Good morning,

We build automated warehouse systems and need a driverless low-lift pallet truck to supply as part of them. It will carry pallets between line ends and rack entries, among people on foot. We expect to take 200 a year and can pay about €25,000 each.

The rated load is 2,000 kg, centred 600 mm from the fork heel. Our pallets are 1,050 mm deep and 1,100 mm wide. Three lengthwise runners leave two lanes, each 400 mm wide and starting 50 mm from the middle. The cross boards lie 115 mm above the floor, on some older pallets only 100 mm. Goods stand up to 1.2 m high on them. Please lift our standard pallet at least 80 mm clear of the floor, within 5 s.

The halls are dry, with flat concrete and sills of up to 8 mm. We need 1.3 m/s empty and 0.9 m/s loaded. The truck may be 2,400 mm long, as wide as the pallet and 2,600 mm high. It must turn within a radius of 2.2 m. Goods lifts limit its own mass to 700 kg.

It has to find its way without wires or markers, and take orders over our wireless network. It must stop for people, to ISO 3691-4, with its electrics to EN 1175. One person must be able to take over and walk it slowly out of the way.

It runs an 8-hour shift on 24 V. Our wayside chargers have two shoes that spring out up to 50 mm against the truck's left flank (looking away from the forks), 66 and 98 mm above the floor.

We know you as a plate-cutting and welding shop. At this volume we won't fund any single tool above €15,000, and two people with a small hoist should be able to assemble a truck.

Kind regards

**Design reasoning**

**What the load does to the wheels**

I start with the supports, because they set the rest. The drive wheel stands 462 mm behind the fork heel. With the forks down, the load rollers stand 920 mm ahead of it, so the wheelbase is 1,382 mm. The load puts 19.6 kN x 1,062 / 1,382 = 15.1 kN on the rollers. With a share of the fork frame that is about 16.4 kN, or 8.2 kN a fork.

One 80 x 70 mm polyurethane roller per fork would carry 835 kg, against a rating of 700. I use two in a tandem bogie, which keeps each below 450 kg at any fork height. The bogie also takes a sill one roller at a time.

The older pallets set the fork height. Forks 60 mm deep with their tops at 85 mm pass under boards at 100 mm with 15 mm to spare. At 170 mm wide and 680 mm over both, each runs near the middle of its lane. A stroke of 120 mm raises the tops to 205 mm, 90 mm above where our customer's standard boards rest.

**Lifting level, with one cylinder**

A mast with chains would lift, but it adds mass and height for a stroke of 120 mm. I make the fork frame one side of a parallelogram instead. A rocker below and two upper links above, all 240 mm between pins, swing 14.5° either side of level. The frame stays level and wanders only 7.6 mm lengthwise. Its battery box therefore keeps 30 to 38 mm from the posts, more than the 25 mm that a finger needs.

The rocker also has short levers. Each pushes a rod inside a fork, and the rod swings the roller arm down as the frame rises. The arm is 150 mm long and its crank 30 mm, so the rod carries about 8.2 x 150 / 30 = 41 kN. A 20 mm round bar 908 mm long buckles at 20 kN. A 30 mm square bar reaches 170 kN; the adjuster in the line lowers that to an estimated 115 kN, still to be tested. The adjuster lets us level the forks with every pin in place.

Two cylinders would need their flows matched, and the price argues for one. It stands in the middle and lifts load, frame and battery: about 2,285 kg x 9.81 = 22.4 kN. On a 55 mm bore that is 94 bar, and I allow about 105 with friction. A 50 mm bore would need 114 bar before friction and would trip the overload switch, which I want at 120. The relief valve at 140 bar limits the thrust to 33 kN. A pump of 5 l/min gives 35 mm/s, or 3.4 s for the stroke.

The links need a tall fork frame anyway, so the battery goes inside it. That keeps the truck short and lets the pack lift straight out through a lid. The cost is 85 kg more to lift, and power leads that must hang in a moving loop; I give them a radius of 80 mm or more.

**One wheel that drives and steers**

Two driven wheels steered by their speed difference need two traction motors, each with its gearbox and brake. One steered drive wheel needs one such set and a small servo, which should cost less, and at 90° it turns the truck about its load rollers.

The wheel is 248 mm in diameter, behind a 26:1 gearbox. Rolling resistance of 2% on 2,600 kg is 510 N, or 63 N m at the wheel. The 1.5 kW motor gives 115 N m continuously and 300 at its peak. At 3,000 rpm the truck runs at 1.5 m/s.

Turning the loaded wheel on the spot takes about 0.7 x 8,500 N x 75 mm / √8 = 160 N m. The servo motor, its 50:1 reducer and an 88:17 gear pair are rated for 200 N m. A bought slewing ring carries the unit. The ring's recess and both pinion bores are milled in one set-up after the last weld, which fixes the 157.5 mm centre distance. To make that possible, the seat and its webs are a frame of their own, screwed into the chassis on shims.

One wheel on the centre line gives the drive end no support sideways, so a sprung castor stands at each side.

**Seeing over the load and under the deck**

A navigation scanner near the floor would see pallets and legs instead of walls. Goods on raised forks reach 1,435 mm, so I put the lidar on a head carried by two posts, with its top at 2,310 mm. A depth camera under the head looks over the load. The posts are 100 x 50 mm tube and take the cables inside.

People are watched from low down. Two safety scanners sit in the bumper's corners. Their windows, 125 to 155 mm above the floor, look out between the apron at 118 and the deck at 163, and on through slots in the side skirts. A rubber safety edge covers docking at 0.15 m/s. A tiller lets one person walk the truck at that same speed, so no guard has to be muted.

**What the shop makes**

Nearly everything that carries load is laser-cut plate, welded: S355 in forks, linkage and drive frame, mostly S235 elsewhere. That needs no tooling. Pivot holes are reamed in line after welding, and plugged holes in the box sides let the reamer reach them. Pins are 42CrMo4, hardened and held by circlips.

The roller arm is the exception. Hub, crank and bridge crowd into one knuckle, where a weld would lie at the highest stress. I have it investment-cast in 42CrMo4 and ream it.

An injection mould for a cover 776 mm wide would break the tool limit. I form it from ABS sheet over one male tool, which asks for 3° of draft and generous corners. Only the tiller's small shells, knobs and pad are moulded.

Gearbox, motors, hydraulics, battery, controllers and sensors are bought. The traction leads stand in a free arch of about 500 mm above the drive unit, so steering twists them gently.

**Building it and reaching it again**

Chassis and drive frame come first, then the fork frame with its linkage, the posts, the power electrics and the pump. The gearbox with its wheel and slewing ring goes in from below, then the cylinder and the traction motor from the drive end. The head is bolted on late, and battery and cover go on last. The bumper is screwed from above; undone, it sinks and slides out with its scanners while the truck stands on its wheels.

**Against the brief**

- Load 2,000 kg: to be tested. The outer ends of the arm bushes are the tightest spot, at an estimated 128 MPa of 140 allowed. The pin's bending there has to be worked out more closely first, and so has fatigue in the fork welds.
- Pallet entry: met, 15 mm under the lowest boards.
- Lift: met, 90 mm clear where 80 are asked; 3.4 s of the 5 allowed for the full stroke.
- Goods 1.2 m high: camera and lidar look over them. How fast the truck may turn and brake without tipping isn't shown, and has to be worked out.
- Speed: met by calculation with the bumper leading, 1.5 m/s empty or loaded against 1.3 and 0.9. Forks first it is missed, at 0.3, until the detection described below allows more.
- Length 2,128 mm at mid-lift, where the forks stand furthest out, width 960 over the safety edge, height 2,310: met, against 2,400, 1,100 and 2,600.
- Turning radius: met, 1.92 m of 2.2 at its worst, with the forks nearly down.
- Mass: about 600 kg of 700, an estimate; to be weighed.
- Sills of 8 mm: to be tested.
- Wireless orders and navigation: to be tested on site.
- ISO 3691-4 and EN 1175: not yet met for people ahead of the forks or beside the load; the rest is to be assessed.
- Taking over on foot: met, at 0.15 m/s.
- 8-hour shift: to be tested. 210 Ah at 24 V allows 630 W on average, from full to empty. I still need our customer's routes to work out the draw.
- Charger: met at 66 and 98 mm. The shoes must reach 30 mm in under the safety edge, within their 50.
- Assembly by two people with a small hoist: to be tried on the first truck. The fork frame is the heaviest lift, at an estimated 200 kg.
- Price and tool limit: not costed; before release we need quotes for the bought parts and for each tool. One cylinder, one drive wheel, untooled plate and the formed cover serve them.

Some weak spots remain. Each skirt's rear leg shades 1.8° of its scanner's view, and a carried pallet's own block shades a strip beside the load, so I have the controller slow the wheel in turns until the load swings there at 0.15 m/s at most. No safety edge covers the load, though, so it can still strike someone. This stays open until sensors along the flanks, not in the model yet, watch both shadows. The cut edges of large plates need brushing by hand, which costs labour.

The gravest I can't accept either: forks first, only the fork-tip sensors guard the way ahead, and even creeping at 0.3 m/s the truck can strike a person beside their narrow beams. Before release, this end needs safety-rated detection across the full width of truck and load, which the model still lacks. Where it can stand has to be worked out: my scanners are 92 mm high and the fork tips 42, and from the camera's place a full load hides all that is lower than about 1.2 m, a metre ahead of it. People must also be fenced out wherever the truck can't see past a pallet, and our customer, who wants it to work among people, has yet to agree to that.

design.py (build123d, millimetres) builds the pieces and their assembly, and ends with product, the parts list, where each made piece names the folder of its shop programs. Its other words: bodies: what moves as one, the first standing still; joins: how the copies of a body hold; joints: a tree, each at 0 in the pose drawn; stops: copies that meet at the end of a range; loops: pins that close a linkage; couples: gears, screws, belts and cables; rolls: how it runs on the floor; cables: drawn only; order: each copy with the way it comes from, and how far; show: about six seconds of the product at work; along: threaded on before the wire is fixed; carries: the load of its use; yearly: how many are made in a year; spec: the ratings, loads, sizes and flows of such a product; drives: what moves each axis; tools: tool points with their payload. Part 1 of 6:

FILE: design.py
"""Driverless low-lift pallet truck for 2,000 kg, forks raised. The forks point to -x; x = 0 is their heel."""

import functools
import math

from build123d import *


SIDES = (-1, 1)
UP, DOWN, FRONT, BACK, LEFT, RIGHT = (0, 0, 1), (0, 0, -1), (1, 0, 0), (-1, 0, 0), (0, 1, 0), (0, -1, 0)


def polar(radius, angle, centre=(0, 0)):
    return centre[0] + radius * math.cos(math.radians(angle)), centre[1] + radius * math.sin(math.radians(angle))


def both_sides(spot):
    return [(s * spot[0], spot[1]) for s in SIDES]


def grid(dx, dy, centre=(0, 0)):
    return [(centre[0] + i * dx / 2, centre[1] + j * dy / 2) for i in SIDES for j in SIDES]


# Stock gauges of sheet and plate, and the inside radius that each is bent to
THIN, SHEET, LIGHT, WALL, BOGIE_T, PLATE, LUG, HEAVY, EYE = 1.9, 3.04, 4.76, 6.35, 7.94, 9.53, 12.7, 19.05, 25.4
THIN_R, SHEET_R, LIGHT_R, WALL_R = 3, 4, 9, 10
EDGE_BREAK = 0.3  # on the cut edges of large pieces that a hand meets
CLEAR = {3: 3.4, 4: 4.5, 5: 5.5, 6: 6.6, 8: 9, 10: 11, 12: 13.5}  # clearance holes, ISO 273 medium
SIDE_PLAY, PIN_PLAY, WELD_GAP, TIGHT, BEARING_TIGHT = 0.5, 0.04, 0.3, 0.04, 0.02
WIDE_PACK, NARROW_PACK = 2.5, 1.5  # shim packs, made up on assembly from none to twice this: between two weldments, and across one welded clevis

# Forks: 170 x 60, 680 over both, top at 85 when lowered, for open-bottomed pallets
STROKE = 120
FORK_TOP, FORK_H, FORK_W, FORK_L, FORK_Y = 85 + STROKE, 60, 170, 1150, 255
FORK_BOTTOM = FORK_TOP - FORK_H
TIP_L, TIP_W, TIP_H, TIP_R, TIP_LAP, TIP_RELIEF, TIP_RAMP = 110, 90, 42, 20, 35, 5, (10, 90)
FORK_WINDOWS = [(-920, 190, 96), (-766, 60, 72)]  # over the rollers and over the crank: middle, length, width
BEAM_SPAN = FORK_W - 2 * LIGHT
BEAM_Y = (BEAM_SPAN - PLATE) / 2
BEAM_GAP = BEAM_SPAN - 2 * PLATE
HUB_L, ARM_HUB_L = (BEAM_GAP - 2 * (pack + SIDE_PLAY) for pack in (WIDE_PACK, NARROW_PACK))
SENSOR_Z, SENSOR_SUNK = FORK_TOP - LIGHT - TIP_H / 2, 1.5

# Battery box
BOX_L, BOX_W, BOX_TOP = 270, 800, 885  # it stays 30 or more from posts and bulkhead; ISO 13854 asks 25 for a finger
BOX_INSIDE = BOX_W - 2 * WALL
BOX_BROW = (70, 24)  # run and fall of the sloped top corner
BOX_TOE = (60, 60, 190)  # reach, height, height where it leaves the wall
TRAY_Z, REAR_WALL_X, FRONT_WALL_TOP = 320, BOX_L - 35, 850
REAR_WALL_BACK, REAR_WALL_TOP, RIB_X = REAR_WALL_X + WALL, BOX_TOP - HEAVY, 294
TORQUE_HINGE_L = 60  # length along the pin
TORQUE_HINGE_W = 60  # width, open flat
TORQUE_HINGE_T = 7  # leaf thickness
TORQUE_HINGE_K = 16  # barrel diameter
TORQUE_HINGE_PIN = 8  # pin diameter
TORQUE_HINGE_HAND = 1  # 1 left: the fixed leaf at the left, seen from the front with the longer barrel at the bottom; -1 right
TORQUE_HINGE_SPLIT = 37.2  # length of the fixed leaf's barrel
TORQUE_HINGE_PX = 36  # screw pitch across the pin
TORQUE_HINGE_PY = 36  # screw pitch along the pin
TORQUE_HINGE_HOLE = 6.4  # screw hole
TORQUE_HINGE_SINK = 12.8  # countersink diameter
LID_LIP, LID_HINGE, LID_HINGE_Y, LID_SWING = 55, (BOX_L - TORQUE_HINGE_W / 2, BOX_TOP + TORQUE_HINGE_K / 2), 250, 111.9
LOCK, LOCK_GRIP = (95, 365), 18
BATTERY, BATTERY_X, BATTERY_PLUG = (210, 590, 470), 122, (58, 150)
BATTERY_PEGS, PEG_D, PEG_L = [(BATTERY_X, -200), (BATTERY_X, 140)], 20, 36  # unevenly placed, so that the battery seats one way round only
FINGER_NOTCH = (140, 50)  # width and depth, in the front wall behind the lid's lip
HEEL_SENSOR_Z = 250

# Lift linkage, as (x, z): rocker and upper links are a parallelogram, the rods swing the roller arms
LINK_L, LEVER_L, ARM_L, CRANK_L, CRANK_PHASE = 240, 52, 150, 30, 8
LINK_RISE = math.degrees(math.asin(STROKE / 2 / LINK_L))
ROCKER_FOOT, LINK_FOOT, ARM_PIVOT = (350, 162), (350, 690), (-770, 35 + STROKE)
ROCKER_PIVOT, LINK_HEAD = polar(LINK_L, 180 - LINK_RISE, ROCKER_FOOT), polar(LINK_L, 180 - LINK_RISE, LINK_FOOT)
LEVER_END = polar(LEVER_L, -90, ROCKER_PIVOT)
ROLLER_D, ROLLER_W, ROLLER_CORE_D, ROLLER_PITCH, SHIM = 80, 70, 60, 104, 2
ARM_DROP = math.degrees(math.asin((ARM_PIVOT[1] - ROLLER_D / 2) / ARM_L))
BOGIE = polar(ARM_L, 180 + ARM_DROP, ARM_PIVOT)
CRANK_END = polar(CRANK_L, 90 - CRANK_PHASE + ARM_DROP, ARM_PIVOT)
ROD_L = math.dist(LEVER_END, CRANK_END)
ROD_SLOPE = math.degrees(math.atan2(LEVER_END[1] - CRANK_END[1], LEVER_END[0] - CRANK_END[0]))
ROD_W, ROD_EYE_R, ROD_EYE_L, ROD_THREAD, ROD_NUT = 30, 15.5, 85, 34, (20, 30, 10)  # the square rod buckles at 115 kN; it carries 41 at the rated load and 60 at the relief valve's pressure
ADJUSTER_AT, ADJUSTER_L, ADJUSTER_STUD = 52, 45, 46  # from the rod end's ball to the hexagon, its length, and its stud's
ROD_END_GAP = ADJUSTER_AT + ADJUSTER_L + ADJUSTER_STUD - 30
PUSH_ROD_L = ROD_L - ROD_EYE_L - ROD_END_GAP
EYE_NIPPLE, ARM_NIPPLE, NIPPLE_THREAD, GREASE_HOLE = (19, 52), (24, -142), 4, 4  # radius and angle of the grease nipples' seats; the arm's lie in its cheeks, where the hub's wall is least stressed
ROD_EYE_W, ROD_EYE_FILLET = 32, 8
EYE_BUSH_L, ARM_BUSH_L = 30, 25  # 68 and 38 MPa at the rated load; as the arm pin flexes, 128 on its bushes' outer 5 mm
HUB_BORE = 24  # as it is welded in
ACCESS, ACCESS_D, ACCESS_CAP, ACCESS_BARB = [ROCKER_PIVOT, LEVER_END, LINK_HEAD], 30, 35, 0.5  # plugged holes in the box sides, for the reamer and a drift
LINK_Y, HUB_D, TIE_D, TIE_WALL, TIE_AT, TIE_L = 335, 42, 40, 4, 115, 586
TIE = polar(TIE_AT, -LINK_RISE, ROCKER_PIVOT)
GAP = EYE + 2 * (WIDE_PACK + SIDE_PLAY)  # inside every clevis
CLEVIS, CLEVIS_Y = GAP + 2 * LUG, (GAP + LUG) / 2
BOGIE_SPAN = ROLLER_W + 2 * SHIM + 2 * BOGIE_T + 0.2
CHEEK_T, CHEEK_SPAN, ARM_R, ARM_HUB_R, CRANK_R, CRANK_ROOT_R, ARM_COLLAR_FLAT = 15, 131, 18, 22, 13.5, 20, 16  # the arm stays under 300 MPa at the rated load
BRIDGE, NIPPLE_POCKET, ARM_PIN_SLOT = (-38, -17), 12, 35
BOGIE_ROCK, BOGIE_STOP_R, BOGIE_STOP_D = (-66, 14), 26, 8
CRANK_GAP = ROD_EYE_W + 2 * SIDE_PLAY
CRANK_SPAN, ARM_BUSH_Y = CRANK_GAP + 2 * CHEEK_T, (ARM_HUB_L - ARM_BUSH_L) / 2

# Chassis and bumper
WIDTH, NOSE, NOSE_R = 880, 930, 170  # of the steel, behind the safety edge
CHASSIS_X, DECK_Z = 300, 176
DECK_UNDER, BULKHEAD_FACE = DECK_Z - LUG, CHASSIS_X + WALL
RAIL_H, RAIL_W, RAIL_WALL, RAIL_R = 50, 30, 3, 4.5
SKIRT_X, SKIRT_Z, SKIRT_R, SKIRT_SLOT_X = (CHASSIS_X, 565), 45, 50, 352
APRON_X, APRON_INSET, APRON_TOP, PAN_X, PAN_Z = 570, 15, 118, 640, 64  # the scanners' windows, z 125 to 155, look out between apron and deck, and on through the skirts' slots
EDGE_H, EDGE_T, EDGE_R = 60, 40, 10  # on the rail's face; it switches after 5 mm and gives 25 more, and from the 0.15 m/s of docking and of manual travel the truck stops in 15
EDGE_Z, EDGE_GROOVE = DECK_Z + RAIL_H - EDGE_H, (34, 4)  # height and radius of the groove along its face
TREAD_X, TREAD_INSET = 630, 40
BUMPER_POSTS = grid(140, 440, (740, 0))
BUMPER_POST_D, BUMPER_POST_THREAD, BUMPER_POST_L = 22, 22, DECK_UNDER - PAN_Z - LIGHT
SCANNER, SCANNER_TURN, SCANNER_PITCH = (770, 368), 45, 56  # turned outward, each sees from straight across the nose to straight back along its flank
STAY_Y = (325, SCANNER[1] - 3)  # the skirts' stays hang inboard of that view
COAMING_X, COAMING_W, COAMING_R, COAMING_TOP = 620, 740, 57, 290
CASTOR, CASTOR_D, CASTOR_TRAIL, CASTOR_HOLES = (475, 315), 115, 35, (90, 80)  # sprung up by a step, each wheel still swivels past its skirt's stay
CHARGER = (410, 82)
LUG_H = LINK_FOOT[0] - BULKHEAD_FACE
FLAG_Y, FLAG, FLAG_T, LIFT_SWITCH_L, LIFT_SWITCH_TAIL = 90, 30, HEAVY, 38, 15  # the flag reaches out to the switches, which end clear of the rocker tie's swing
LIFT_SWITCHES = [(FLAG_Y, TRAY_Z - STROKE - FLAG / 2 + 5), (FLAG_Y, TRAY_Z + FLAG / 2 - 5)]  # each sees the flag in the last 5 mm, down and up
BOSS_D, BOSS_L, BOSS_HOLE = 16, 12, 16.27  # welded into thin walls for M8 screws, in a 41/64 inch hole

# Drive and steering unit
DRIVE_X, WHEEL_D, WHEEL_W, WHEEL_PCD, WELL_D = 462, 248, 75, 80, 300
AXLE_Z, LAYSHAFT_Y = WHEEL_D / 2, 68
BEVEL_RATIO, HELICAL_RATIO = 6.2, 4.2
GEAR_Z, GEAR_W, GEAR_HUB_D, GEAR_HUB_H, GEAR_LEAD_IN = 298, 20, 212, 2, 2
MODULE, RING_TEETH, PINION_TEETH, BACKLASH = 3, 88, 17, 0.2
PINION_Y = MODULE * (RING_TEETH + PINION_TEETH) / 2
PINION_Z, PINION_W, PINION_BORE, KEY_W, KEYWAY, KEYWAY_W = 296, 23, 20, 6, 12.8, 6.05  # keyway to DIN 6885, D10
IDLER_Z, IDLER_W, IDLER_BORE, IDLER_SHOULDER, IDLER_FLOAT = 300, 16, 10, 14, 0.1  # the end washer seats on the shaft, so that its screw clamps no plastic
SMALL_KEY, SMALL_KEY_DEPTH, SMALL_KEYWAY, SMALL_KEYWAY_W = (3, 12), 1.8, 6.4, 3.02  # on both encoders; DIN 6885
SLEW_BORE, SLEW_RACE, SLEW_D, SLEW_H, SLEW_INNER_PCD, SLEW_OUTER_PCD = 180, 215, 255, 25, 196, 239
SLEW_Z = GEAR_Z + GEAR_W + GEAR_HUB_H
SLEW_TOP, SLEW_RECESS, SLEW_SPIGOT, PILOT_PLAY = SLEW_Z + SLEW_H, 2, 5, 0.05  # the seat's recess centres the outer ring, and the gearcase's spigot the inner ring and the gear
SEAT_UNDER = SLEW_TOP - SLEW_RECESS
SEAT_Z, SEAT_X = SEAT_UNDER + HEAVY, 598
WEB_END, WEB_FOOT, SEAT_RIB_H = 575, DECK_Z + NARROW_PACK, 90  # seat, webs, rib and lugs are the drive frame: it is machined after its last weld, and screwed into the chassis on shims
FRAME_FEET, FRAME_BACKS, RIB_BOLTS = (410, 558), (265, 320), both_sides((150, 295))  # its screws: x in the deck, z in the bulkhead, and (y, z) in the rib
FRAME_THREAD, FRAME_SHIM, FRAME_SHIM_SLOT = 24, 50, 13
INNER_BOLTS = [polar(SLEW_INNER_PCD / 2, 45 * k - 45) for k in range(8)]
STEER_LOCK, STOP_BAR_R, STOP_BAR_BOLTS = 95, 89, INNER_BOLTS[:3]  # the controller steers to 90
OUTER_BOLTS = [polar(SLEW_OUTER_PCD / 2, 60 * k) for k in range(6)]
PILOT_D, PILOT_BOLTS = 60, grid(64, 64)
MOTOR_Z, MOTOR_D, MOTOR_L = SLEW_Z + SLEW_SPIGOT, 146, 216
MOTOR_BOLTS = [polar(80, 45 + 90 * k) for k in range(4)]
MOTOR_SPIGOT, MOTOR_SPIGOT_H, SPIGOT_PLAY = 110, 4, 0.02  # centres the motor, and with it the input pinion, in the gearcase
MOTOR_SHAFT = 16
BRAKE_FLANGE, BRAKE_D, BRAKE_L = 9, 128, 48.4
BRAKE_Z = MOTOR_Z + MOTOR_L + BRAKE_FLANGE
BRAKE_BOLTS = [polar(56, 90 + 120 * k) for k in range(3)]
ENCODER_BOLTS, ENCODER_SHAFT, HUB_WALL, HUB_SCREW_Z = [(-36, 0), (36, 0)], 10, 4.5, 9
WHEEL_BOLTS = [polar(WHEEL_PCD / 2, 90 + 72 * k) for k in range(5)]

# Hydraulics and power electrics, as (y, z) on the bulkhead, but the cylinder's ends as (x, z)
RAM_FOOT, RAM_L, RAM_BORE = (338, SEAT_Z + LUG_H), 350, 55
RAM_HEAD = (RAM_FOOT[0], RAM_FOOT[1] + RAM_L)
RAM_NOSE = 12  # the rod's end stands out under the piston and lands on the barrel's floor, so that the port stays open
PACK, PACK_PITCH, PUMP_X, HORN = (210, 522), 160, 62, (325, 470)
PACK_PORT, PACK_VALVE, PUMP_STARTER = (150, 34, 24), (160, 4, 0), (PUMP_X, -74)  # on the pack: the hose's elbow, the lowering valve's plug, the start contactor
PUMP_TERMINALS, PUMP_TERMINAL_Z, OVERLOAD_PLUG = [(PUMP_X - 11, -20), (PUMP_X + 30, -20)], 182, (100, 63, 0)  # the motor's plus and minus studs; the overload switch's plug
PUMP_BOLTS = grid(86, 86, (PUMP_X, 0))
HEAT_PLATE, HEAT_PLATE_SIZE = (-126, 524), (160, 304)
HEAT_PLATE_BOLTS = grid(120, 288, HEAT_PLATE)
POWER_UNITS = {  # on the heat plate: middle, width, height, depth, hole pitches
    "Traction controller": ((HEAT_PLATE[0], 576), 150, 165, 66, (134, 149)),
    "Steering controller": ((HEAT_PLATE[0], 438), 150, 100, 46, (134, 84)),
}
SWITCHGEAR = {"Fuse block": [(-256, 604)], "Line contactor": [(-256, 512), (-256, 420)], "Charging contactor": [(-335, 604)], "Drive fuse block": [(-335, 420)]}
SWITCHGEAR_BASE, SWITCHGEAR_PITCH, CONTACTOR_H, FUSE_H, STUD_D, STUD_PITCH = (76, 88), (60, 74), 76, 35, 12, 23
CONTACTOR_STUDS, FUSE_STUDS = [(0, 28), (0, -28)], [(0, 16), *[(k * STUD_PITCH, -16) for k in (-1, 0, 1)]]  # the feed comes first
BULKHEAD_WINDOW, CABLE_WINDOW = (262, 745), 40  # one each side: power on the right, signals on the left
BATTERY_WINDOW = (345, 839)  # beside the battery: its plugs, pulled off, lie in the bays at its ends, and leave its way up free
SOCKET_BOXES = {"Junction box": ((84, 642), 8, 22), "Safety controller": ((-127, 712), 7, 40)}  # middle, sockets in each of its two rows, depth
SOCKET_BOX_W, SOCKET_BOX_EAR, PORT_PITCH = 60, 15, (30, 19)
RAM_PORT, PLUG_D, PLUG_L = (48, 55, 60), 13, 14  # the hose's elbow; M12 plugs
FORK_LEAD, DECK_LEAD, SEAT_LEAD, SWITCH_LEAD, CHARGER_LEAD, EDGE_LEAD = 312, (590, 195), (557, 205), (342, 92), (350, 345), 585  # where leads pass
DECK_LEADS, SEAT_LEADS, LEAD_HOLE = [(DECK_LEAD[0], s * DECK_LEAD[1]) for s in SIDES] + [CHARGER_LEAD], [(SEAT_LEAD[0], s * SEAT_LEAD[1]) for s in SIDES] + [SWITCH_LEAD], 30

# Drive cover
COVER_X, COVER_Z, COVER_TOP, COVER_W, COVER_NOSE = 401, 272, 830, 776, 632
COVER_T, COVER_DRAFT, COVER_LEAN, COVER_R, COVER_EDGE_R = 4, 3, 2, 70, 35
PANEL_W, PANEL_Z, PANEL_R, PANEL_EDGE_R = 510, (338, 735), 40, 12  # floor of the sunk front panel
COVER_Y, COVER_ROD_Z, COVER_ROD_D, COVER_THREAD, COVER_HOLE = 225, 715, 16, 14, 7
COVER_ROD_L = SEAT_X - BULKHEAD_FACE
COVER_BOLTS = [(s * COVER_Y, z) for z in (SEAT_UNDER + HEAVY / 2, COVER_ROD_Z) for s in SIDES]
SHELF_Z = COVER_TOP - SHEET
SHELF_UNDER = SHELF_Z - PLATE
STOP_Y, KEY_Y, CONSOLE_X = 270, 185, 353
COLUMN_X, TONGUE_R, TONGUE_PLAY = 420, 50, 1.5  # the tiller stands on a tongue of the console, in a notch of the cover
CONSOLE_BOLTS = [(CONSOLE_X, y) for y in (-350, -125, 125, 350)]
GUSSET_Y, GUSSET_L, GUSSET_H = 119, 88, 66

# Portal and head
POST_L, POST_W, POST_WALL, POST_R, POST_Y = 100, 50, 4, 8, 415
POST_X, POST_FRONT, POST_INSIDE = CHASSIS_X + POST_L / 2, CHASSIS_X + POST_L, POST_Y - POST_W / 2
POST_PLUG_PITCH, POST_BORE = 64, 30
POST_BOLTS = [(x, z) for z in (420, 775) for x in (350, 380)]
POST_INLET, POST_INLET_D = (354, 530), 25
HAUNCH_R, HAUNCH_L = 78, 84
START_Z, PROJECTOR_Z, RAIL_X = 1180, 1665, POST_FRONT + 1
HEAD_X, HEAD_L, HEAD_W, HEAD_Z, HEAD_TOP, HEAD_BEVEL = 255, 280, 900, 1790, 2130, 45
HEAD_MID, HEAD_FRONT, FLOOR_TOP = HEAD_X + HEAD_L / 2, HEAD_X + HEAD_L, HEAD_Z + WALL
POST_H = HEAD_Z - DECK_Z - 2 * LUG
DOOR, DOOR_Z, DOOR_LAP = (780, 290), 1955, 22
DOOR_BOLTS = [(y, DOOR_Z + s * (DOOR[1] - DOOR_LAP) / 2) for s in SIDES for y in (-360, 0, 360)]
HOOK_Y, HOOK_DROP, DOOR_SILL = 180, 15, DOOR_Z - DOOR[1] / 2 + DOOR_LAP
TURN_LAMP, TURN_LAMP_SIZE, TURN_LAMP_SLANT = (320, 1968), (28, 180, 8), 30
NECK_W, NECK_H, NECK_WALL, LIDAR_PLATE, LIDAR_BOLTS = 80, 45, 3, 130, grid(100, 100)
LIDAR_Z, LIDAR_PLUGS = HEAD_TOP + NECK_H + WALL, [(-8, 0), (8, 0)]  # supply and Ethernet
LAMP_X, AERIAL = 460, (310, 310)
SCREEN, SCREEN_SIZE, VESA = (430, 245, 1670), (240, 180, 36), 75
SCREEN_BOLTS = [(SCREEN[0] - 28, SCREEN[1] + s * 30) for s in SIDES]
YOKE_W, YOKE_L, YOKE_REACH = 50, 36, 48
CAMERA_X, CAMERA_TILT, PROJECTOR_X, PROJECTOR_TILT, PROJECTOR_SPLAY = 300, 20, 490, 26, 18
HEAD_UNITS = {  # middle, length, width, height, hole pitches
    "Computer": ((385, 235), 180, 220, 70, (150, 150)),
    "Network switch": ((400, -320), 130, 90, 42, (100, 60)),
    "Converter": ((305, -150), 80, 130, 40, (50, 100)),
}
BOARD_AT, BOARD, BOARD_T, STANDOFF_L = (415, -145), (110, 160), 1.6, 12
BOARD_HOLES = grid(BOARD[0] - 10, BOARD[1] - 10) + [(-35, 0), (35, 6)]
BOARD_PLUGS = {  # along its two long edges
    **{name: (-47, y) for name, y in (("supply", 58), ("computer", 36), ("trunk", 16), ("left turn", -14), ("right turn", -34), ("lidar", -54))},
    **{name: (47, y) for name, y in (("left line", 56), ("front line", 36), ("left lamp", 16), ("right lamp", -4), ("right line", -24), ("start", -50))},
}
FLOOR_GLANDS = [*[(POST_FRONT + 100, s * POST_Y) for s in SIDES], (PROJECTOR_X - 55, 0), (CAMERA_X + 65, 0), (SCREEN[0] - 40, 365)]  # projectors, camera, screen

# Tiller; heights run along the arm from its pin
TILLER_PIN, TILLER_LEAN, TILLER_SWING = (COLUMN_X + 25, 932), 12, 68
TILLER_TURN = 50  # the grips stay 65 clear of the posts at every tilt; the wheel follows by wire, 9 to 5, to its full 90
COLUMN_D, COLUMN_H, COLUMN_BORE = 88, 46, 42
COLUMN_BOLTS = [polar(35, 45 + 90 * k) for k in range(4)]
COLUMN_SEATS = (4, 34)  # undersides of the two 6005 bearings
COLUMN_FITS = (-BEARING_TIGHT, 0.02)  # the lower is pressed into its seat, N7; the upper comes on the spindle and slides into its own, H7
SPINDLE_D, SPINDLE_BORE, SPINDLE_TAIL, TAIL_D, COLLAR_D, TABLE_D, TABLE_Z, TABLE_T = 25, 12, 27, 20, 30, 80, COLUMN_H + 1 + WALL, 10
STOP_R, STOP_D, STOP_L, STOP_DEPTH = 33, 10, 24, 17.5  # the dowel that ends the turn
TABLE_TOP = COVER_TOP + TABLE_Z + TABLE_T
FRICTION_R, FRICTION_D, FRICTION_L, FRICTION_HOLE = 33.5, 12, 10, 12.2  # a sprung pad under the stop disc keeps the parked tiller from swinging
SPRING_WIRE, SPRING_D, SPRING_COILS, SPRING_FREE, SPRING_L = 1.8, 11.5, 12, 50, TABLE_Z - WALL - FRICTION_L  # 127 N
TILT_SWITCH, TILT_BOLTS, TILT_FACE, TILT_GAP = (-24, 10), [(0, 0), (0, -12)], 8, 1
CHEEK_R, LOBE_R, DRIVE_ZONE = 36, 41, (12, 56)  # the tilts between which the truck may drive
TUBE_L, TUBE_W, TUBE_WALL, TUBE_R, TUBE_FROM, TUBE_TO = 60, 50, 2, 4, 40, 250
STRUT_R, STRUT_ANGLE, STRUT_AT, STRUT_EYE, STRUT_SPACER = 24, -35, 150, 10, 17
STRUT_FOOT, STRUT_HEAD = polar(STRUT_R, STRUT_ANGLE, TILLER_PIN), polar(STRUT_AT, 90 - TILLER_LEAN, TILLER_PIN)
STRUT_L = math.dist(STRUT_FOOT, STRUT_HEAD)
TILLER_SPAN = TUBE_W + 2 * WALL
GRIP_D, GRIP_WALL, GRIP_AT, GRIP_R, GRIP_OUT, GRIP_BACK = 25, 2, 228, 72, 90, 85
SHELL_FOOT, SHELL_TOP, SHELL_L, SHELL_R, SHELL_T, SHELL_DRAFT, BOSS_X = 195, 440, 80, 14, 3, 3, -21
SHELL_LINE = [(SHELL_FOOT, 50, 24), (238, 106, 28), (288, 84, 40), (318, 42, 50), (SHELL_TOP, 42, 20)]  # height, half width, corner
WING_ROWS, KNOB_T = [(0, 62, 38), (14, 57, 34), (28, 45, 27), (38, 28, 18)], 2.5  # height, length, width
PAD, PAD_GAP, PLUNGER_W, WING_SQUARE, SOCKET_L = (80, 76, 20), 3, 10, 7, 8
SHELL_BOLTS = [(s * y, z) for y, z in ((62, 260), (22, 348)) for s in SIDES]
THROTTLE_AT, THROTTLE_CASE, WING_Y = 408, (40, 50, 40), 44
CRADLE_T, CRADLE_LIP, CORE_DRAFT = 1.6, 12, 0.6  # the ribs of the throttle's cradle, their edge from the parting face, and the draft of ribs and bosses
CORNER_R, SHELL_ROOT_R, WING_ROOT_R = KNOB_T / 2, SHELL_T / 4, KNOB_T / 4  # inside the mouldings: half a wall where walls meet; a quarter at the roots of ribs and bosses, so that the face doesn't sink
THUMB_BUTTONS = [(-24, 290), (24, 290), (0, 322)]  # lift, lower, horn

# Pallet and cartons that the truck carries
PALLET_X, PALLET, PALLET_BOARD, PALLET_BLOCK, CARTONS = -615, (1050, 1100), 15, 100, (980, 1000, 1200)
STRAPS, STRAP_W = (-285, 205), 16

# Standard parts: head diameter, head height, key; circlips to DIN 471: groove diameter, thickness, lug height, back, plier hole, lug width, gap
CAP_HEADS = {3: (5.5, 3, 2.5), 4: (7, 4, 3), 5: (8.5, 5, 4), 6: (10, 6, 5), 8: (13, 8, 6), 10: (16, 10, 8), 12: (18, 12, 10)}
BUTTON_HEADS = {4: (7.6, 2.2, 2.5), 5: (9.5, 2.75, 3), 6: (10.5, 3.3, 4), 8: (14, 4.4, 5), 10: (17.5, 5.5, 6)}
SUNK_HEADS = {6: (13.44, 3.72, 4)}
PITCH = {3: 0.5, 4: 0.7, 5: 0.8, 6: 1, 8: 1.25, 10: 1.5, 12: 1.75}
CIRCLIPS = {8: (7.6, 0.8, 3.2, 1.5, 1.2, 2.4, 1.8), 16: (15.2, 1, 3.7, 2.2, 1.7, 3.4, 3.3), 20: (19, 1.2, 4, 2.6, 2, 4, 3.6), 22: (21, 1.2, 4.2, 2.8, 2, 4, 3.8), 25: (23.9, 1.2, 4.4, 3, 2, 4, 4.2)}
BEARINGS = {6204: (20, 28.6, 47, 14), 6005: (25, 32, 47, 12)}  # bore, inner ring's outside, outside, width
BUSH_D = {16: 18, 20: 23, 22: 25}  # bushes and dowels are drawn at their nominal size, without the oversize that grips in a reamed H7 hole
CLINCH_NUTS = {5: (6.4, 8.7, 2), 6: (8.75, 11, 4)}  # hole, body, height
STANDOFF_HOLE, BUTTON_HOLE, SWITCH_HOLE = 4.2, 16.2, 22.3
PIN_HEAD, PIN_HEAD_H, PIN_END, PIN_FLOAT, PIN_PRESS, CHAMFER = 5, 3, 2, 0.2, 0.04, 0.5
CAST_FLOAT, CAST_PINS = 0.8, ("Rod pin", "Bogie pin")  # room under the circlip of pins across the roller arm, whose cheeks lie 0.7 wider or narrower as cast
PINS = {  # diameter, grip, and the length of the press seat under the head that keeps it from turning
    "Link pin": (20, CLEVIS, 12), "Rocker pin": (22, BEAM_SPAN, 9), "Arm pin": (22, BEAM_SPAN, 9), "Rod pin": (20, CHEEK_SPAN, 12), "Bogie pin": (20, CHEEK_SPAN, 0),
    "Roller axle": (20, BOGIE_SPAN, 7.5), "Tiller pin": (16, TILLER_SPAN, 6), "Tiller stop pin": (8, TILLER_SPAN, 0), "Strut pin": (8, TUBE_W, 0),
}
SHIMMED = {  # pins through welded cheeks: the width between them and the pack that lies against each; a narrow pack lies under the circlip
    "Link pin": (GAP, WIDE_PACK), "Rocker pin": (BEAM_GAP, WIDE_PACK), "Arm pin": (BEAM_GAP, NARROW_PACK),
}
SHIM_D = {20: 28, 22: 32}  # DIN 988


# ---------------------------------------------------------------- sketches and plain solids

def outline(*corners):
    """A polygon through (u, v), or (u, v, radius) where a corner is round."""
    with BuildSketch() as sketch:
        with BuildLine():
            Polyline(*[c[:2] for c in corners], close=True)
        make_face()
        for u, v, radius in (c for c in corners if len(c) > 2 and c[2]):
            fillet(sketch.vertices().sort_by_distance((u, v, 0))[0], radius)
    face = sketch.sketch.face()
    return Sketch([face if face.normal_at().Z > 0 else -face])


def mirrored(*corners):
    """Corners with v > 0, then their images in the u axis."""
    return [*corners, *[(c[0], -c[1], *c[2:]) for c in reversed(corners)]]


def belt(*discs):
    """The outline that a belt takes round discs (u, v, radius), listed anticlockwise."""
    corners = []
    for (u0, v0, r0), (u1, v1, r1) in zip(discs, discs[1:] + discs[:1]):
        normal = math.degrees(math.atan2(v1 - v0, u1 - u0) - math.acos((r0 - r1) / math.hypot(u1 - u0, v1 - v0)))
        corners += [polar(r0, normal, (u0, v0)), polar(r1, normal, (u1, v1))]
    with BuildSketch() as sketch:
        with BuildLine():
            for k in range(0, len(corners), 2):
                flank = Line(corners[k], corners[k + 1])
                TangentArc(corners[k + 1], corners[(k + 2) % len(corners)], tangent=flank % 1)
        make_face()
    return sketch.sketch


def folded(points, thick, radius):
    """The section of bent sheet: one face runs through the points, the metal lies to their left."""
    ways = [(Vector(*b) - Vector(*a)).normalized() for a, b in zip(points, points[1:])]
    near, far = [], []
    for point, before, after in zip(points, ways[:1] + ways, ways + ways[-1:]):
        turn = before.cross(after).Z
        shift = Vector(-before.Y - after.Y, before.X + after.X) * (thick / (1 + before.dot(after)))
        radii = (0, 0) if abs(turn) < 1e-9 else (radius + thick, radius) if turn > 0 else (radius, radius + thick)
        near.append((*point, radii[0]))
        far.append((point[0] + shift.X, point[1] + shift.Y, radii[1]))
    return outline(*near, *reversed(far))


def holes(d, spots):
    """Round holes in the open sketch."""
    add([Pos(*spot) * Face(Wire.make_circle(d / 2)) for spot in spots], mode=Mode.SUBTRACT)


def window(spot, width, height, radius):
    """A window with round corners in the open sketch."""
    add(outline(*[(spot[0] + i * width / 2, spot[1] + j * height / 2, radius) for i, j in ((-1, -1), (1, -1), (1, 1), (-1, 1))]), mode=Mode.SUBTRACT)


def stop_slot(radius, start, swing, pin):
    """An arc slot in the open sketch, in which a pin has just this swing."""
    play = math.degrees(0.2 / radius)
    with BuildSketch() as slot:
        SlotArc(Edge.make_circle(radius, start_angle=start + play, end_angle=start + swing - play), pin + 0.4)
    add(slot.sketch, mode=Mode.SUBTRACT)


def turned(*corners):
    """Half a section (radius, z), ready to revolve about z."""
    return Plane.XZ * outline(*corners)


def bar(d, start, end):
    way = Vector(*end) - Vector(*start)
    return Solid.make_cylinder(d / 2, way.length, Plane(origin=start, z_dir=way))


def disc(d, z0, z1, spot=(0, 0)):
    return bar(d, (*spot, z0), (*spot, z1))


def block(length, width, z0, z1, radius=0, spot=(0, 0)):
    box = Solid.make_box(length, width, z1 - z0, Plane(origin=(spot[0] - length / 2, spot[1] - width / 2, z0)))
    return box.fillet(radius, box.edges().filter_by(Axis.Z)) if radius else box


def bore(*solids):
    """Takes solids out of the open part."""
    add(list(solids), mode=Mode.SUBTRACT)


def break_edges(sheet, thick, size):
    """Chamfers both faces of a cut piece along its outline and windows, but not in a bend's relief. A size of 0 leaves it as the laser does."""
    rims = [face for face in sheet.faces() if face.area < thick * face.outer_wire().length / 2 and not any(edge.is_closed for edge in face.edges())]
    edges = [edge for face in rims for edge in face.edges() if edge.geom_type != GeomType.LINE or round(edge.length, 2) > TIP_RELIEF]
    if size:
        chamfer([edge for edge in edges if edges.count(edge) == 1], size)


def countersink(d, sink, top, spot):
    """A cone of 90 degrees, from a hole of diameter d out to sink at the height top."""
    return Solid.make_cone(d / 2, sink / 2, (sink - d) / 2, Plane(origin=(*spot, top - (sink - d) / 2)))


def teeth(count, turn=0):
    """An involute spur gear, 20 degrees, with a gap on +x."""
    pitch = MODULE * count / 2
    base, root, tip = pitch * math.cos(math.radians(20)), pitch - 1.25 * MODULE, pitch + MODULE
    involute = lambda r: math.degrees(math.tan(math.acos(base / r)) - math.acos(base / r))
    half = lambda r: 90 / count - math.degrees(BACKLASH / 2 / pitch) + involute(pitch) - involute(max(r, base))
    low = max(base, root)
    radii = (low, (low + tip) / 2, tip)
    edges = []
    for k in range(count):
        middle = turn + (k + 0.5) * 360 / count
        rise, fall = ([polar(r, middle + s * half(r)) for r in radii] for s in SIDES)
        foot, heel, next_foot = polar(root, middle - half(low)), polar(root, middle + half(low)), polar(root, middle + 360 / count - half(low))
        edges += [Edge.make_three_point_arc(*rise), Edge.make_three_point_arc(rise[2], polar(tip, middle), fall[2]), Edge.make_three_point_arc(*fall[::-1]), Edge.make_line(heel, next_foot)]
        if low > root:
            edges += [Edge.make_line(foot, rise[0]), Edge.make_line(fall[0], heel)]
    return Face(Wire(edges))


# ---------------------------------------------------------------- fork frame

def tip_line():
    """The tip's flank: from the end of the channel's flange, at the fork's full width, to where it tapers, and to the nose."""
    return [(TIP_L + TIP_LAP - FORK_L, FORK_W / 2), (TIP_L - FORK_L, FORK_W / 2), (-FORK_L, TIP_W / 2)]


def make_fork(edge=EDGE_BREAK):
    """A pressed channel whose web runs on as the tip. Origin: heel, on the floor."""
    (end, half), root, point = tip_line()
    flat, relief = half - LIGHT - LIGHT_R, end - TIP_RELIEF
    with BuildPart() as fork:
        extrude(Plane.YZ * folded([(half, FORK_BOTTOM), (half, FORK_TOP), (-half, FORK_TOP), (-half, FORK_BOTTOM)], LIGHT, LIGHT_R), -end, BACK)
        extrude(Plane.XY.offset(FORK_TOP) * outline(*mirrored((end, flat), (relief, flat), (relief, half), (*root, TIP_R + LIGHT), (*point, TIP_R + LIGHT))), LIGHT, DOWN)
        with BuildSketch(Plane.XY.offset(FORK_TOP)):
            for middle, length, width in FORK_WINDOWS:
                with Locations((middle, 0)):
                    RectangleRounded(length, width, 12)
        extrude(amount=-LIGHT, mode=Mode.SUBTRACT)
        with BuildSketch(Plane.XZ):  # room for the arm pin's head, shim and clip
            with Locations((ARM_PIVOT[0], ARM_PIVOT[1] - 10)):
                SlotCenterToCenter(20, ARM_PIN_SLOT, rotation=90)
        extrude(amount=half, both=True, mode=Mode.SUBTRACT)
        break_edges(fork, LIGHT, edge)
    return fork.part


def make_fork_tip():
    """A strip bent to a nose. Its tails lap the beams and butt on the flanges; its lower edge ramps up to lead into a pallet."""
    (_, root, point), (start, end), rise = tip_line(), TIP_RAMP, FORK_H - LIGHT - TIP_H
    with BuildPart() as tip:
        extrude(Plane.XY.offset(FORK_TOP - LIGHT) * folded(mirrored(*tip_line()), LIGHT, TIP_R), FORK_H - LIGHT, DOWN)
        for s in SIDES:
            way = Vector(point[0] - root[0], s * (point[1] - root[1]))
            flank = Plane(origin=(root[0], s * root[1], FORK_BOTTOM), x_dir=way, z_dir=way.cross(Vector(UP)))
            extrude(flank * outline((start, 0), (2 * TIP_L, 0), (2 * TIP_L, rise), (end, rise)), TIP_W / 2, both=True, mode=Mode.SUBTRACT)
        bore(bar(18, (-FORK_L, 0, SENSOR_Z), (LIGHT - FORK_L, 0, SENSOR_Z)))  # M18 x 1 for the sensor
    return tip.part


def make_fork_beam(edge=EDGE_BREAK):
    """Stiffens a flange of the fork, and carries rocker and battery tray inside the box."""
    top, end, (x, z) = FORK_TOP - LIGHT - LIGHT_R, TIP_L - FORK_L + 5, ARM_PIVOT
    with BuildPart() as beam:
        with BuildSketch(Plane.XZ):
            add(outline((end, top), (end, FORK_BOTTOM), (x - 60, FORK_BOTTOM, 60), (x - 15, z - ARM_HUB_R, 30), (x + 15, z - ARM_HUB_R, 30), (x + 60, FORK_BOTTOM, 60), (175, FORK_BOTTOM, 20),
                        (175, 270, 30), (REAR_WALL_X, TRAY_Z - 12), (REAR_WALL_X, TRAY_Z), (PLATE, TRAY_Z), (PLATE, top)))
            holes(PINS["Arm pin"][0], [ARM_PIVOT])
            holes(PINS["Rocker pin"][0], [ROCKER_PIVOT])
            holes(ACCESS_D, [LEVER_END])  # the rod end's pin passes here
        extrude(amount=PLATE / 2, both=True)
        break_edges(beam, PLATE, edge)
    return beam.part


def make_front_wall(edge=EDGE_BREAK):
    half = BOX_INSIDE / 2
    with BuildPart() as wall:
        with BuildSketch(Plane.YZ):
            add(outline((-half, FORK_BOTTOM), (half, FORK_BOTTOM), (half, FRONT_WALL_TOP), (-half, FRONT_WALL_TOP)))
            for s in SIDES:
                window((s * FORK_Y, FORK_BOTTOM), BEAM_SPAN + WELD_GAP, 2 * (FORK_H - LIGHT), 3)
            window((0, FRONT_WALL_TOP), FINGER_NOTCH[0], 2 * FINGER_NOTCH[1], 15)
            holes(18, [(0, HEEL_SENSOR_Z)])  # M18 x 1
        extrude(amount=PLATE)
        break_edges(wall, PLATE, edge)
    return wall.part


def make_tray():
    with BuildPart() as tray:
        with BuildSketch():
            add(outline(*mirrored((PLATE, BOX_INSIDE / 2), (REAR_WALL_X, BOX_INSIDE / 2))))
            holes(PEG_D + WELD_GAP, BATTERY_PEGS)
        extrude(amount=WALL)
    return tray.part


def make_battery_peg():
    """Welded from under the tray."""
    return make_stud(PEG_D, 0, PEG_L)


def hinge_bolts(leaf):
    return [(LID_HINGE[0] + leaf * TORQUE_HINGE_PX / 2, s * LID_HINGE_Y + k * TORQUE_HINGE_PY / 2) for s in SIDES for k in SIDES]


def make_rear_wall():
    half = BOX_INSIDE / 2
    with BuildPart() as wall:
        with BuildSketch(Plane.YZ.offset(REAR_WALL_X)):
            add(outline((-half, TRAY_Z), (half, TRAY_Z), (half, REAR_WALL_TOP), (-half, REAR_WALL_TOP)))
            for s in SIDES:
                window((s * LINK_Y, LINK_HEAD[1]), GAP + 6, 124, 6)
            holes(CABLE_WINDOW, both_sides(BATTERY_WINDOW))
        extrude(amount=WALL)
    return wall.part


def make_hinge_bar(edge=EDGE_BREAK):
    """Tops the rear wall: it takes the thrust of the cylinder's ribs out to the box sides, and carries the lid."""
    with BuildPart() as top:
        with BuildSketch():
            add(outline(*mirrored((REAR_WALL_X, BOX_INSIDE / 2), (BOX_L, BOX_INSIDE / 2))))
            holes(6, hinge_bolts(1))
        extrude(amount=HEAVY)
        break_edges(top, HEAVY, edge)
    return top.part


def make_switch_flag():
    with BuildPart() as flag:
        with BuildSketch(Plane.YZ):
            RectangleRounded(FLAG, FLAG, 3)
        extrude(amount=FLAG_T)
    return flag.part


def lid_line():
    """The lid's underside, from its hinge to the lip."""
    top = BOX_TOP - THIN
    return [(REAR_WALL_X - 2, top), (BOX_BROW[0], top), (-SIDE_PLAY, top - BOX_BROW[1]), (-SIDE_PLAY, top - LID_LIP)]


def make_box_side(edge=EDGE_BREAK):
    _, brow, corner, _ = lid_line()
    reach, height, rise = BOX_TOE
    with BuildPart() as side:
        with BuildSketch(Plane.XZ):
            add(outline((-reach, FORK_BOTTOM, 12), (BOX_L, FORK_BOTTOM, 12), (BOX_L, brow[1], 6), (*brow, 20), (0, corner[1], 12), (0, FORK_BOTTOM + rise, 80), (-reach, FORK_BOTTOM + height, 40)))
            holes(ACCESS_D, ACCESS)
        extrude(amount=WALL / 2, both=True)
        break_edges(side, WALL, edge)
    return side.part


def make_ram_bracket():
    """One of the two ribs on the rear wall that hook over the lift cylinder."""
    x, z, back = *RAM_HEAD, REAR_WALL_BACK
    with BuildPart() as rib:
        with BuildSketch(Plane.XZ):
            add(outline((back, TRAY_Z + 10), (back + 20, TRAY_Z + 10), (RIB_X, z - 250, 100), (RIB_X, z - 26, 12), (x + 25, z - 26, 24), (x + 25, z + 25, 24), (BOX_L, z + 25, 25), (BOX_L, REAR_WALL_TOP), (back, REAR_WALL_TOP)))
            holes(20, [RAM_HEAD])
        extrude(amount=LUG / 2, both=True)
    return rib.part


def make_link_ear():
    """Holds an upper link in the box. Origin: the pin."""
    back = PLATE - LINK_HEAD[0]
    with BuildPart() as ear:
        with BuildSketch(Plane.XZ):
            add(outline((back, -45), (25, -22, 20), (25, 22, 20), (back, 45)))
            holes(20, [(0, 0)])
        extrude(amount=LUG / 2, both=True)
    return ear.part


def make_keeper():
    with BuildPart() as keeper:
        with BuildSketch(Plane.XZ):
            top = BOX_TOP - LOCK_GRIP + 8
            add(outline((PLATE, FRONT_WALL_TOP - 45), (30, FRONT_WALL_TOP - 45), (45, top - 20), (45, top - 8), (70, top - 8), (70, top, 3), (52, top, 3), (PLATE, FRONT_WALL_TOP)))
        extrude(amount=WALL / 2, both=True)
    return keeper.part


def make_lid(edge=EDGE_BREAK):
    with BuildPart() as lid:
        extrude(Plane.XZ * folded(lid_line()[::-1], THIN, 2 * THIN_R), BOX_W / 2, both=True)
        bore(*[disc(CLINCH_NUTS[6][0], BOX_TOP - THIN, BOX_TOP, spot) for spot in hinge_bolts(-1)], disc(19.2, BOX_TOP - THIN, BOX_TOP, LOCK))
        break_edges(lid, THIN, edge)
    return lid.part


# ---------------------------------------------------------------- linkage

def make_rocker_plate():
    """A bell crank. Origin: its pivot in the fork frame."""
    foot, tie, lever = polar(LINK_L, -LINK_RISE), polar(TIE_AT, -LINK_RISE), (0, -LEVER_L)
    with BuildPart() as plate:
        with BuildSketch(Plane.XZ):
            add(belt((0, 0, 33), (*lever, 22), (*foot, 26)))
            holes(20, [foot, lever])
            holes(HUB_D + WELD_GAP, [(0, 0)])
            holes(TIE_D + WELD_GAP, [tie])
        extrude(amount=LUG / 2, both=True)
    return plate.part


def make_rocker_hub():
    with BuildPart() as hub:
        add(make_ring(HUB_D, BUSH_D[22], HUB_L))
        ends = hub.edges().filter_by(GeomType.CIRCLE).group_by(Axis.Z)
        chamfer(ends[0] + ends[-1], CHAMFER)
    return hub.part


def round_tube(d, wall, length):
    with BuildPart() as tube:
        with BuildSketch():
            Circle(d / 2)
            Circle(d / 2 - wall, mode=Mode.SUBTRACT)
        extrude(amount=length)
    return tube.part


def make_rocker_tie():
    return round_tube(TIE_D, TIE_WALL, TIE_L)


def make_upper_link():
    with BuildPart() as link:
        with BuildSketch(Plane.XZ):
            with Locations((LINK_L / 2, 0)):
                SlotCenterToCenter(LINK_L, 42)
            holes(BUSH_D[20], [(0, 0), (LINK_L, 0)])
        extrude(amount=EYE / 2, both=True)
    return link.part


def make_push_rod():
    with BuildPart() as rod:
        add(block(ROD_W, ROD_W, 0, PUSH_ROD_L))
        bore(disc(20, PUSH_ROD_L - ROD_THREAD, PUSH_ROD_L), disc(18.5, PUSH_ROD_L - ROD_THREAD - 2.25, PUSH_ROD_L))  # M20 x 1.5
    return rod.part


def nipple_seat(radius, angle, y=0):
    """Where a grease nipple stands beside a bore along y; its z points away from the bore."""
    return Plane(origin=(polar(radius, angle)[0], y, polar(radius, angle)[1]), x_dir=(0, 1, 0), z_dir=(polar(1, angle)[0], 0, polar(1, angle)[1]))


def rod_eye_outline():
    """Its neck passes over the arm pin; the nipple on its shoulder is reached through the fork's window."""
    seat, angle, neck = polar(*EYE_NIPPLE), EYE_NIPPLE[1], 9.5
    with BuildSketch() as eye:
        Circle(ROD_EYE_R)
        add(outline(*mirrored((0, neck), (ROD_EYE_L - 25, neck), (ROD_EYE_L, 12))))
        add(outline((0, 0), polar(10, angle - 90, seat), polar(5, angle + 90, seat), polar(ROD_EYE_R, 104)))
        fillet([v for v in eye.vertices() if abs(abs(v.Y) - neck) < 0.01 and v.X < 2 * ROD_EYE_R], ROD_EYE_FILLET)
    return eye.sketch


def make_rod_eye():
    with BuildPart() as eye:
        extrude(Plane.XZ * rod_eye_outline(), ROD_EYE_W / 2, both=True)
        bore(bar(BUSH_D[20], (0, -ROD_EYE_W, 0), (0, ROD_EYE_W, 0)), nipple_seat(*EYE_NIPPLE) * disc(6, -EYE_NIPPLE[0], 0))
    return eye.part

def roller_arm_casting():
    """The roller arm as cast. Hub, crank and bridge are one knuckle, slotted for the rod's eye. Origin: its pivot; the bogie lies at -x, the crank above."""
    crank, inside = polar(CRANK_L, 90 - CRANK_PHASE), CHEEK_SPAN / 2 - CHEEK_T
    with BuildPart() as arm:
        extrude(Plane.XZ * belt((0, 0, ARM_HUB_R), (*crank, CRANK_R), (-ARM_L, 0, ARM_R)), CHEEK_SPAN / 2, both=True)
        extrude(Plane.XZ * belt((0, 0, CRANK_ROOT_R), (*crank, ROD_EYE_R), (BRIDGE[1], ARM_HUB_R, ROD_EYE_R)), CRANK_SPAN / 2, both=True)  # thicker under the fork's window
        with BuildSketch(Plane.XZ):  # collars, cut away where the rod pin's head and clip lie
            Circle(ARM_HUB_R)
            with Locations(crank):
                Circle(CRANK_L - ARM_COLLAR_FLAT, mode=Mode.SUBTRACT)
        extrude(amount=ARM_HUB_L / 2, both=True)
        with BuildSketch():  # room for the bogie and for the rod's eye
            add(outline(*mirrored((-2 * ARM_L, inside), (BRIDGE[0], inside, 12))))
            add(outline(*mirrored((BRIDGE[1], CRANK_GAP / 2, 4), (ARM_L, CRANK_GAP / 2))))
        extrude(amount=ARM_L, both=True, mode=Mode.SUBTRACT)
        for s in SIDES:
            add(bar(2 * ARM_R, (-ARM_L, s * (BOGIE_SPAN / 2 + SIDE_PLAY), 0), (-ARM_L, s * CHEEK_SPAN / 2, 0)))
            with BuildSketch(nipple_seat(*ARM_NIPPLE, s * ARM_BUSH_Y)):  # the nipple's pocket, open below
                with Locations((0, NIPPLE_POCKET / 2)):
                    SlotCenterToCenter(NIPPLE_POCKET, NIPPLE_POCKET, rotation=90)
            extrude(amount=ARM_HUB_R, mode=Mode.SUBTRACT)
    return arm.part


def make_roller_arm():
    with BuildPart() as arm:
        add(roller_arm_casting())
        with BuildSketch(Plane.XZ):
            for spot, d in (((0, 0), BUSH_D[22]), ((-ARM_L, 0), BUSH_D[20]), (polar(CRANK_L, 90 - CRANK_PHASE), 20), ((BOGIE_STOP_R - ARM_L, 0), BOGIE_STOP_D)):
                with Locations(spot):
                    Circle(d / 2)
        extrude(amount=ARM_HUB_L / 2, both=True, mode=Mode.SUBTRACT)
        bore(*[nipple_seat(*ARM_NIPPLE, s * ARM_BUSH_Y) * disc(6, -ARM_NIPPLE[0], 0) for s in SIDES])
    return arm.part


def make_bogie_plate():
    """A dowel in the roller arm runs in its slot, so that the bogie can't tip over in a pallet or off a ramp."""
    with BuildPart() as plate:
        with BuildSketch(Plane.XZ):
            add(belt((ROLLER_PITCH / 2, 0, 19), (8, 14, 21), (-ROLLER_PITCH / 2, 0, 19), (0, 0, 24)))
            holes(20, [(k * ROLLER_PITCH / 2, 0) for k in (-1, 0, 1)])
            stop_slot(BOGIE_STOP_R, ARM_DROP + BOGIE_ROCK[0], BOGIE_ROCK[1] - BOGIE_ROCK[0], BOGIE_STOP_D)
        extrude(amount=BOGIE_T / 2, both=True)
    return plate.part


def pin_sizes(name):
    """Shank radius, head radius, groove radius, and the depths under the head of the groove's walls and of the end."""
    d, grip, _ = PINS[name]
    groove, thick = CIRCLIPS[d][:2]
    start = grip + NARROW_PACK * (name in SHIMMED) + (CAST_FLOAT if name in CAST_PINS else PIN_FLOAT)
    return (d - PIN_PLAY) / 2, (d + PIN_HEAD) / 2, groove / 2, start, start + thick + 0.1, start + thick + 0.1 + PIN_END


def make_pin(name):
    """A headed pin with a groove for a DIN 471 circlip. Origin: under the head."""
    r, head, groove, start, stop, end = pin_sizes(name)
    d, _, seat = PINS[name]
    with BuildPart() as pin:
        revolve(turned((0, PIN_HEAD_H), (head - CHAMFER, PIN_HEAD_H), (head, PIN_HEAD_H - CHAMFER), (head, 0), (r, 0), (r, -start), (groove, -start), (groove, -stop),
                       (r, -stop), (r, CHAMFER - end), (r - CHAMFER, -end), (0, -end)), Axis.Z)
        if seat:
            add(disc(d + PIN_PRESS, -seat, 0))
    return pin.part


# ---------------------------------------------------------------- chassis and bumper

def castor_bolts():
    return [spot for s in SIDES for spot in grid(*CASTOR_HOLES, (CASTOR[0], s * CASTOR[1]))]


def post_bolts():
    return [(POST_X + k * POST_PLUG_PITCH / 2, s * POST_Y) for s in SIDES for k in SIDES]


def frame_feet():
    return [(x, s * FORK_Y) for s in SIDES for x in FRAME_FEET]


def frame_bolts():
    return [(s * FORK_Y, z) for s in SIDES for z in FRAME_BACKS] + RIB_BOLTS


def make_deck(edge=EDGE_BREAK):
    with BuildPart() as deck:
        with BuildSketch():
            add(outline(*mirrored((CHASSIS_X, WIDTH / 2), (NOSE, WIDTH / 2, NOSE_R))))
            holes(WELL_D, [(DRIVE_X, 0)])
            window((CHASSIS_X, 0), 2 * (ROCKER_FOOT[0] + 32 - CHASSIS_X), 2 * FORK_Y + CLEVIS + 40, 12)  # for the rocker and its pins
            holes(10, castor_bolts())
            holes(CLEAR[10], BUMPER_POSTS)
            holes(CLEAR[12], post_bolts() + frame_feet())
            holes(LEAD_HOLE, DECK_LEADS)
        extrude(amount=LUG)
        break_edges(deck, LUG, edge)
    return deck.part


def rail_line(inset, start):
    return mirrored((start, WIDTH / 2 - inset), (NOSE - inset, WIDTH / 2 - inset))[::-1]


def box_section(length, width, wall, radius):
    with BuildSketch() as section:
        RectangleRounded(length, width, radius)
        RectangleRounded(length - 2 * wall, width - 2 * wall, radius - wall, mode=Mode.SUBTRACT)
    return section.sketch


def make_rail():
    line = rail_line(RAIL_W / 2, RAIL_X)
    with BuildPart() as rail:
        with BuildLine():
            FilletPolyline(*line, radius=NOSE_R - RAIL_W / 2)
        with BuildSketch(Plane.YZ.offset(line[0][0])):
            with Locations((line[0][1], 0)):
                add(box_section(RAIL_W, RAIL_H, RAIL_WALL, RAIL_R))
        sweep()
    return rail.part


def side_skirt(charger, edge):
    """Slotted under the deck, so that the scanner looks along battery box and load."""
    (back, front), slot_r = SKIRT_X, 20
    with BuildPart() as skirt:
        with BuildSketch(Plane.XZ):
            add(outline((back, DECK_UNDER), (back, SKIRT_Z, SKIRT_R), (front, SKIRT_Z, SKIRT_R), (front, APRON_TOP), (SKIRT_SLOT_X, APRON_TOP, slot_r), (SKIRT_SLOT_X, DECK_UNDER)))
            if charger:
                holes(6, [(CHARGER[0] + s * 50, CHARGER[1]) for s in SIDES])
                holes(20, [(CHARGER[0], CHARGER[1] + s * 16) for s in SIDES])
        extrude(amount=WALL / 2, both=True)
        break_edges(skirt, WALL, edge)
    return skirt.part


def make_right_skirt(edge=EDGE_BREAK):
    return side_skirt(False, edge)


def make_left_skirt(edge=EDGE_BREAK):
    return side_skirt(True, edge)


def make_skirt_stay():
    """Holds a skirt's free end from the deck, and passes over the castor's swing."""
    (inner, outer), skirt, low = STAY_Y, WIDTH / 2 - WALL, SKIRT_Z + SKIRT_R
    with BuildPart() as stay:
        extrude(Plane.YZ * outline((inner, DECK_UNDER), (inner, APRON_TOP + 5, 10), (outer, low, 10), (skirt, low), (skirt, APRON_TOP), (outer, APRON_TOP, 6), (outer, DECK_UNDER)), WALL / 2, both=True)
    return stay.part


def make_tread_plate(edge=EDGE_BREAK):
    """Lines the bumper's tray, under the bumper's screws."""
    half = WIDTH / 2 - TREAD_INSET
    with BuildPart() as plate:
        with BuildSketch():
            add(outline(*mirrored((TREAD_X, half, 10), (NOSE - TREAD_INSET, half, NOSE_R - TREAD_INSET))))
            holes(CLEAR[10], BUMPER_POSTS)
        extrude(amount=THIN)
        break_edges(plate, THIN, edge)
    return plate.part


def make_coaming():
    """The low wall that the cover closes over."""
    with BuildPart() as coaming:
        extrude(folded(mirrored((POST_FRONT, COAMING_W / 2), (COAMING_X, COAMING_W / 2))[::-1], LIGHT, COAMING_R), COAMING_TOP - DECK_Z, UP)
    return coaming.part


def socket_box_length(name):
    return SOCKET_BOXES[name][1] * PORT_PITCH[1] + 8 + 2 * SOCKET_BOX_EAR


def socket_box_bolts():
    """The junction box stands upright, the safety controller lies across."""
    return [polar(socket_box_length(name) / 2 - 8, turn + end, SOCKET_BOXES[name][0]) for name, turn in zip(SOCKET_BOXES, (90, 0)) for end in (0, 180)]


def switchgear_bolts():
    return [bolt for spots in SWITCHGEAR.values() for spot in spots for bolt in grid(*SWITCHGEAR_PITCH, spot)]


def pack_bolts():
    return [(PACK[0] + s * PACK_PITCH / 2, PACK[1]) for s in SIDES]


def make_weld_boss():
    return round_tube(BOSS_D, (BOSS_D - 8) / 2, BOSS_L)
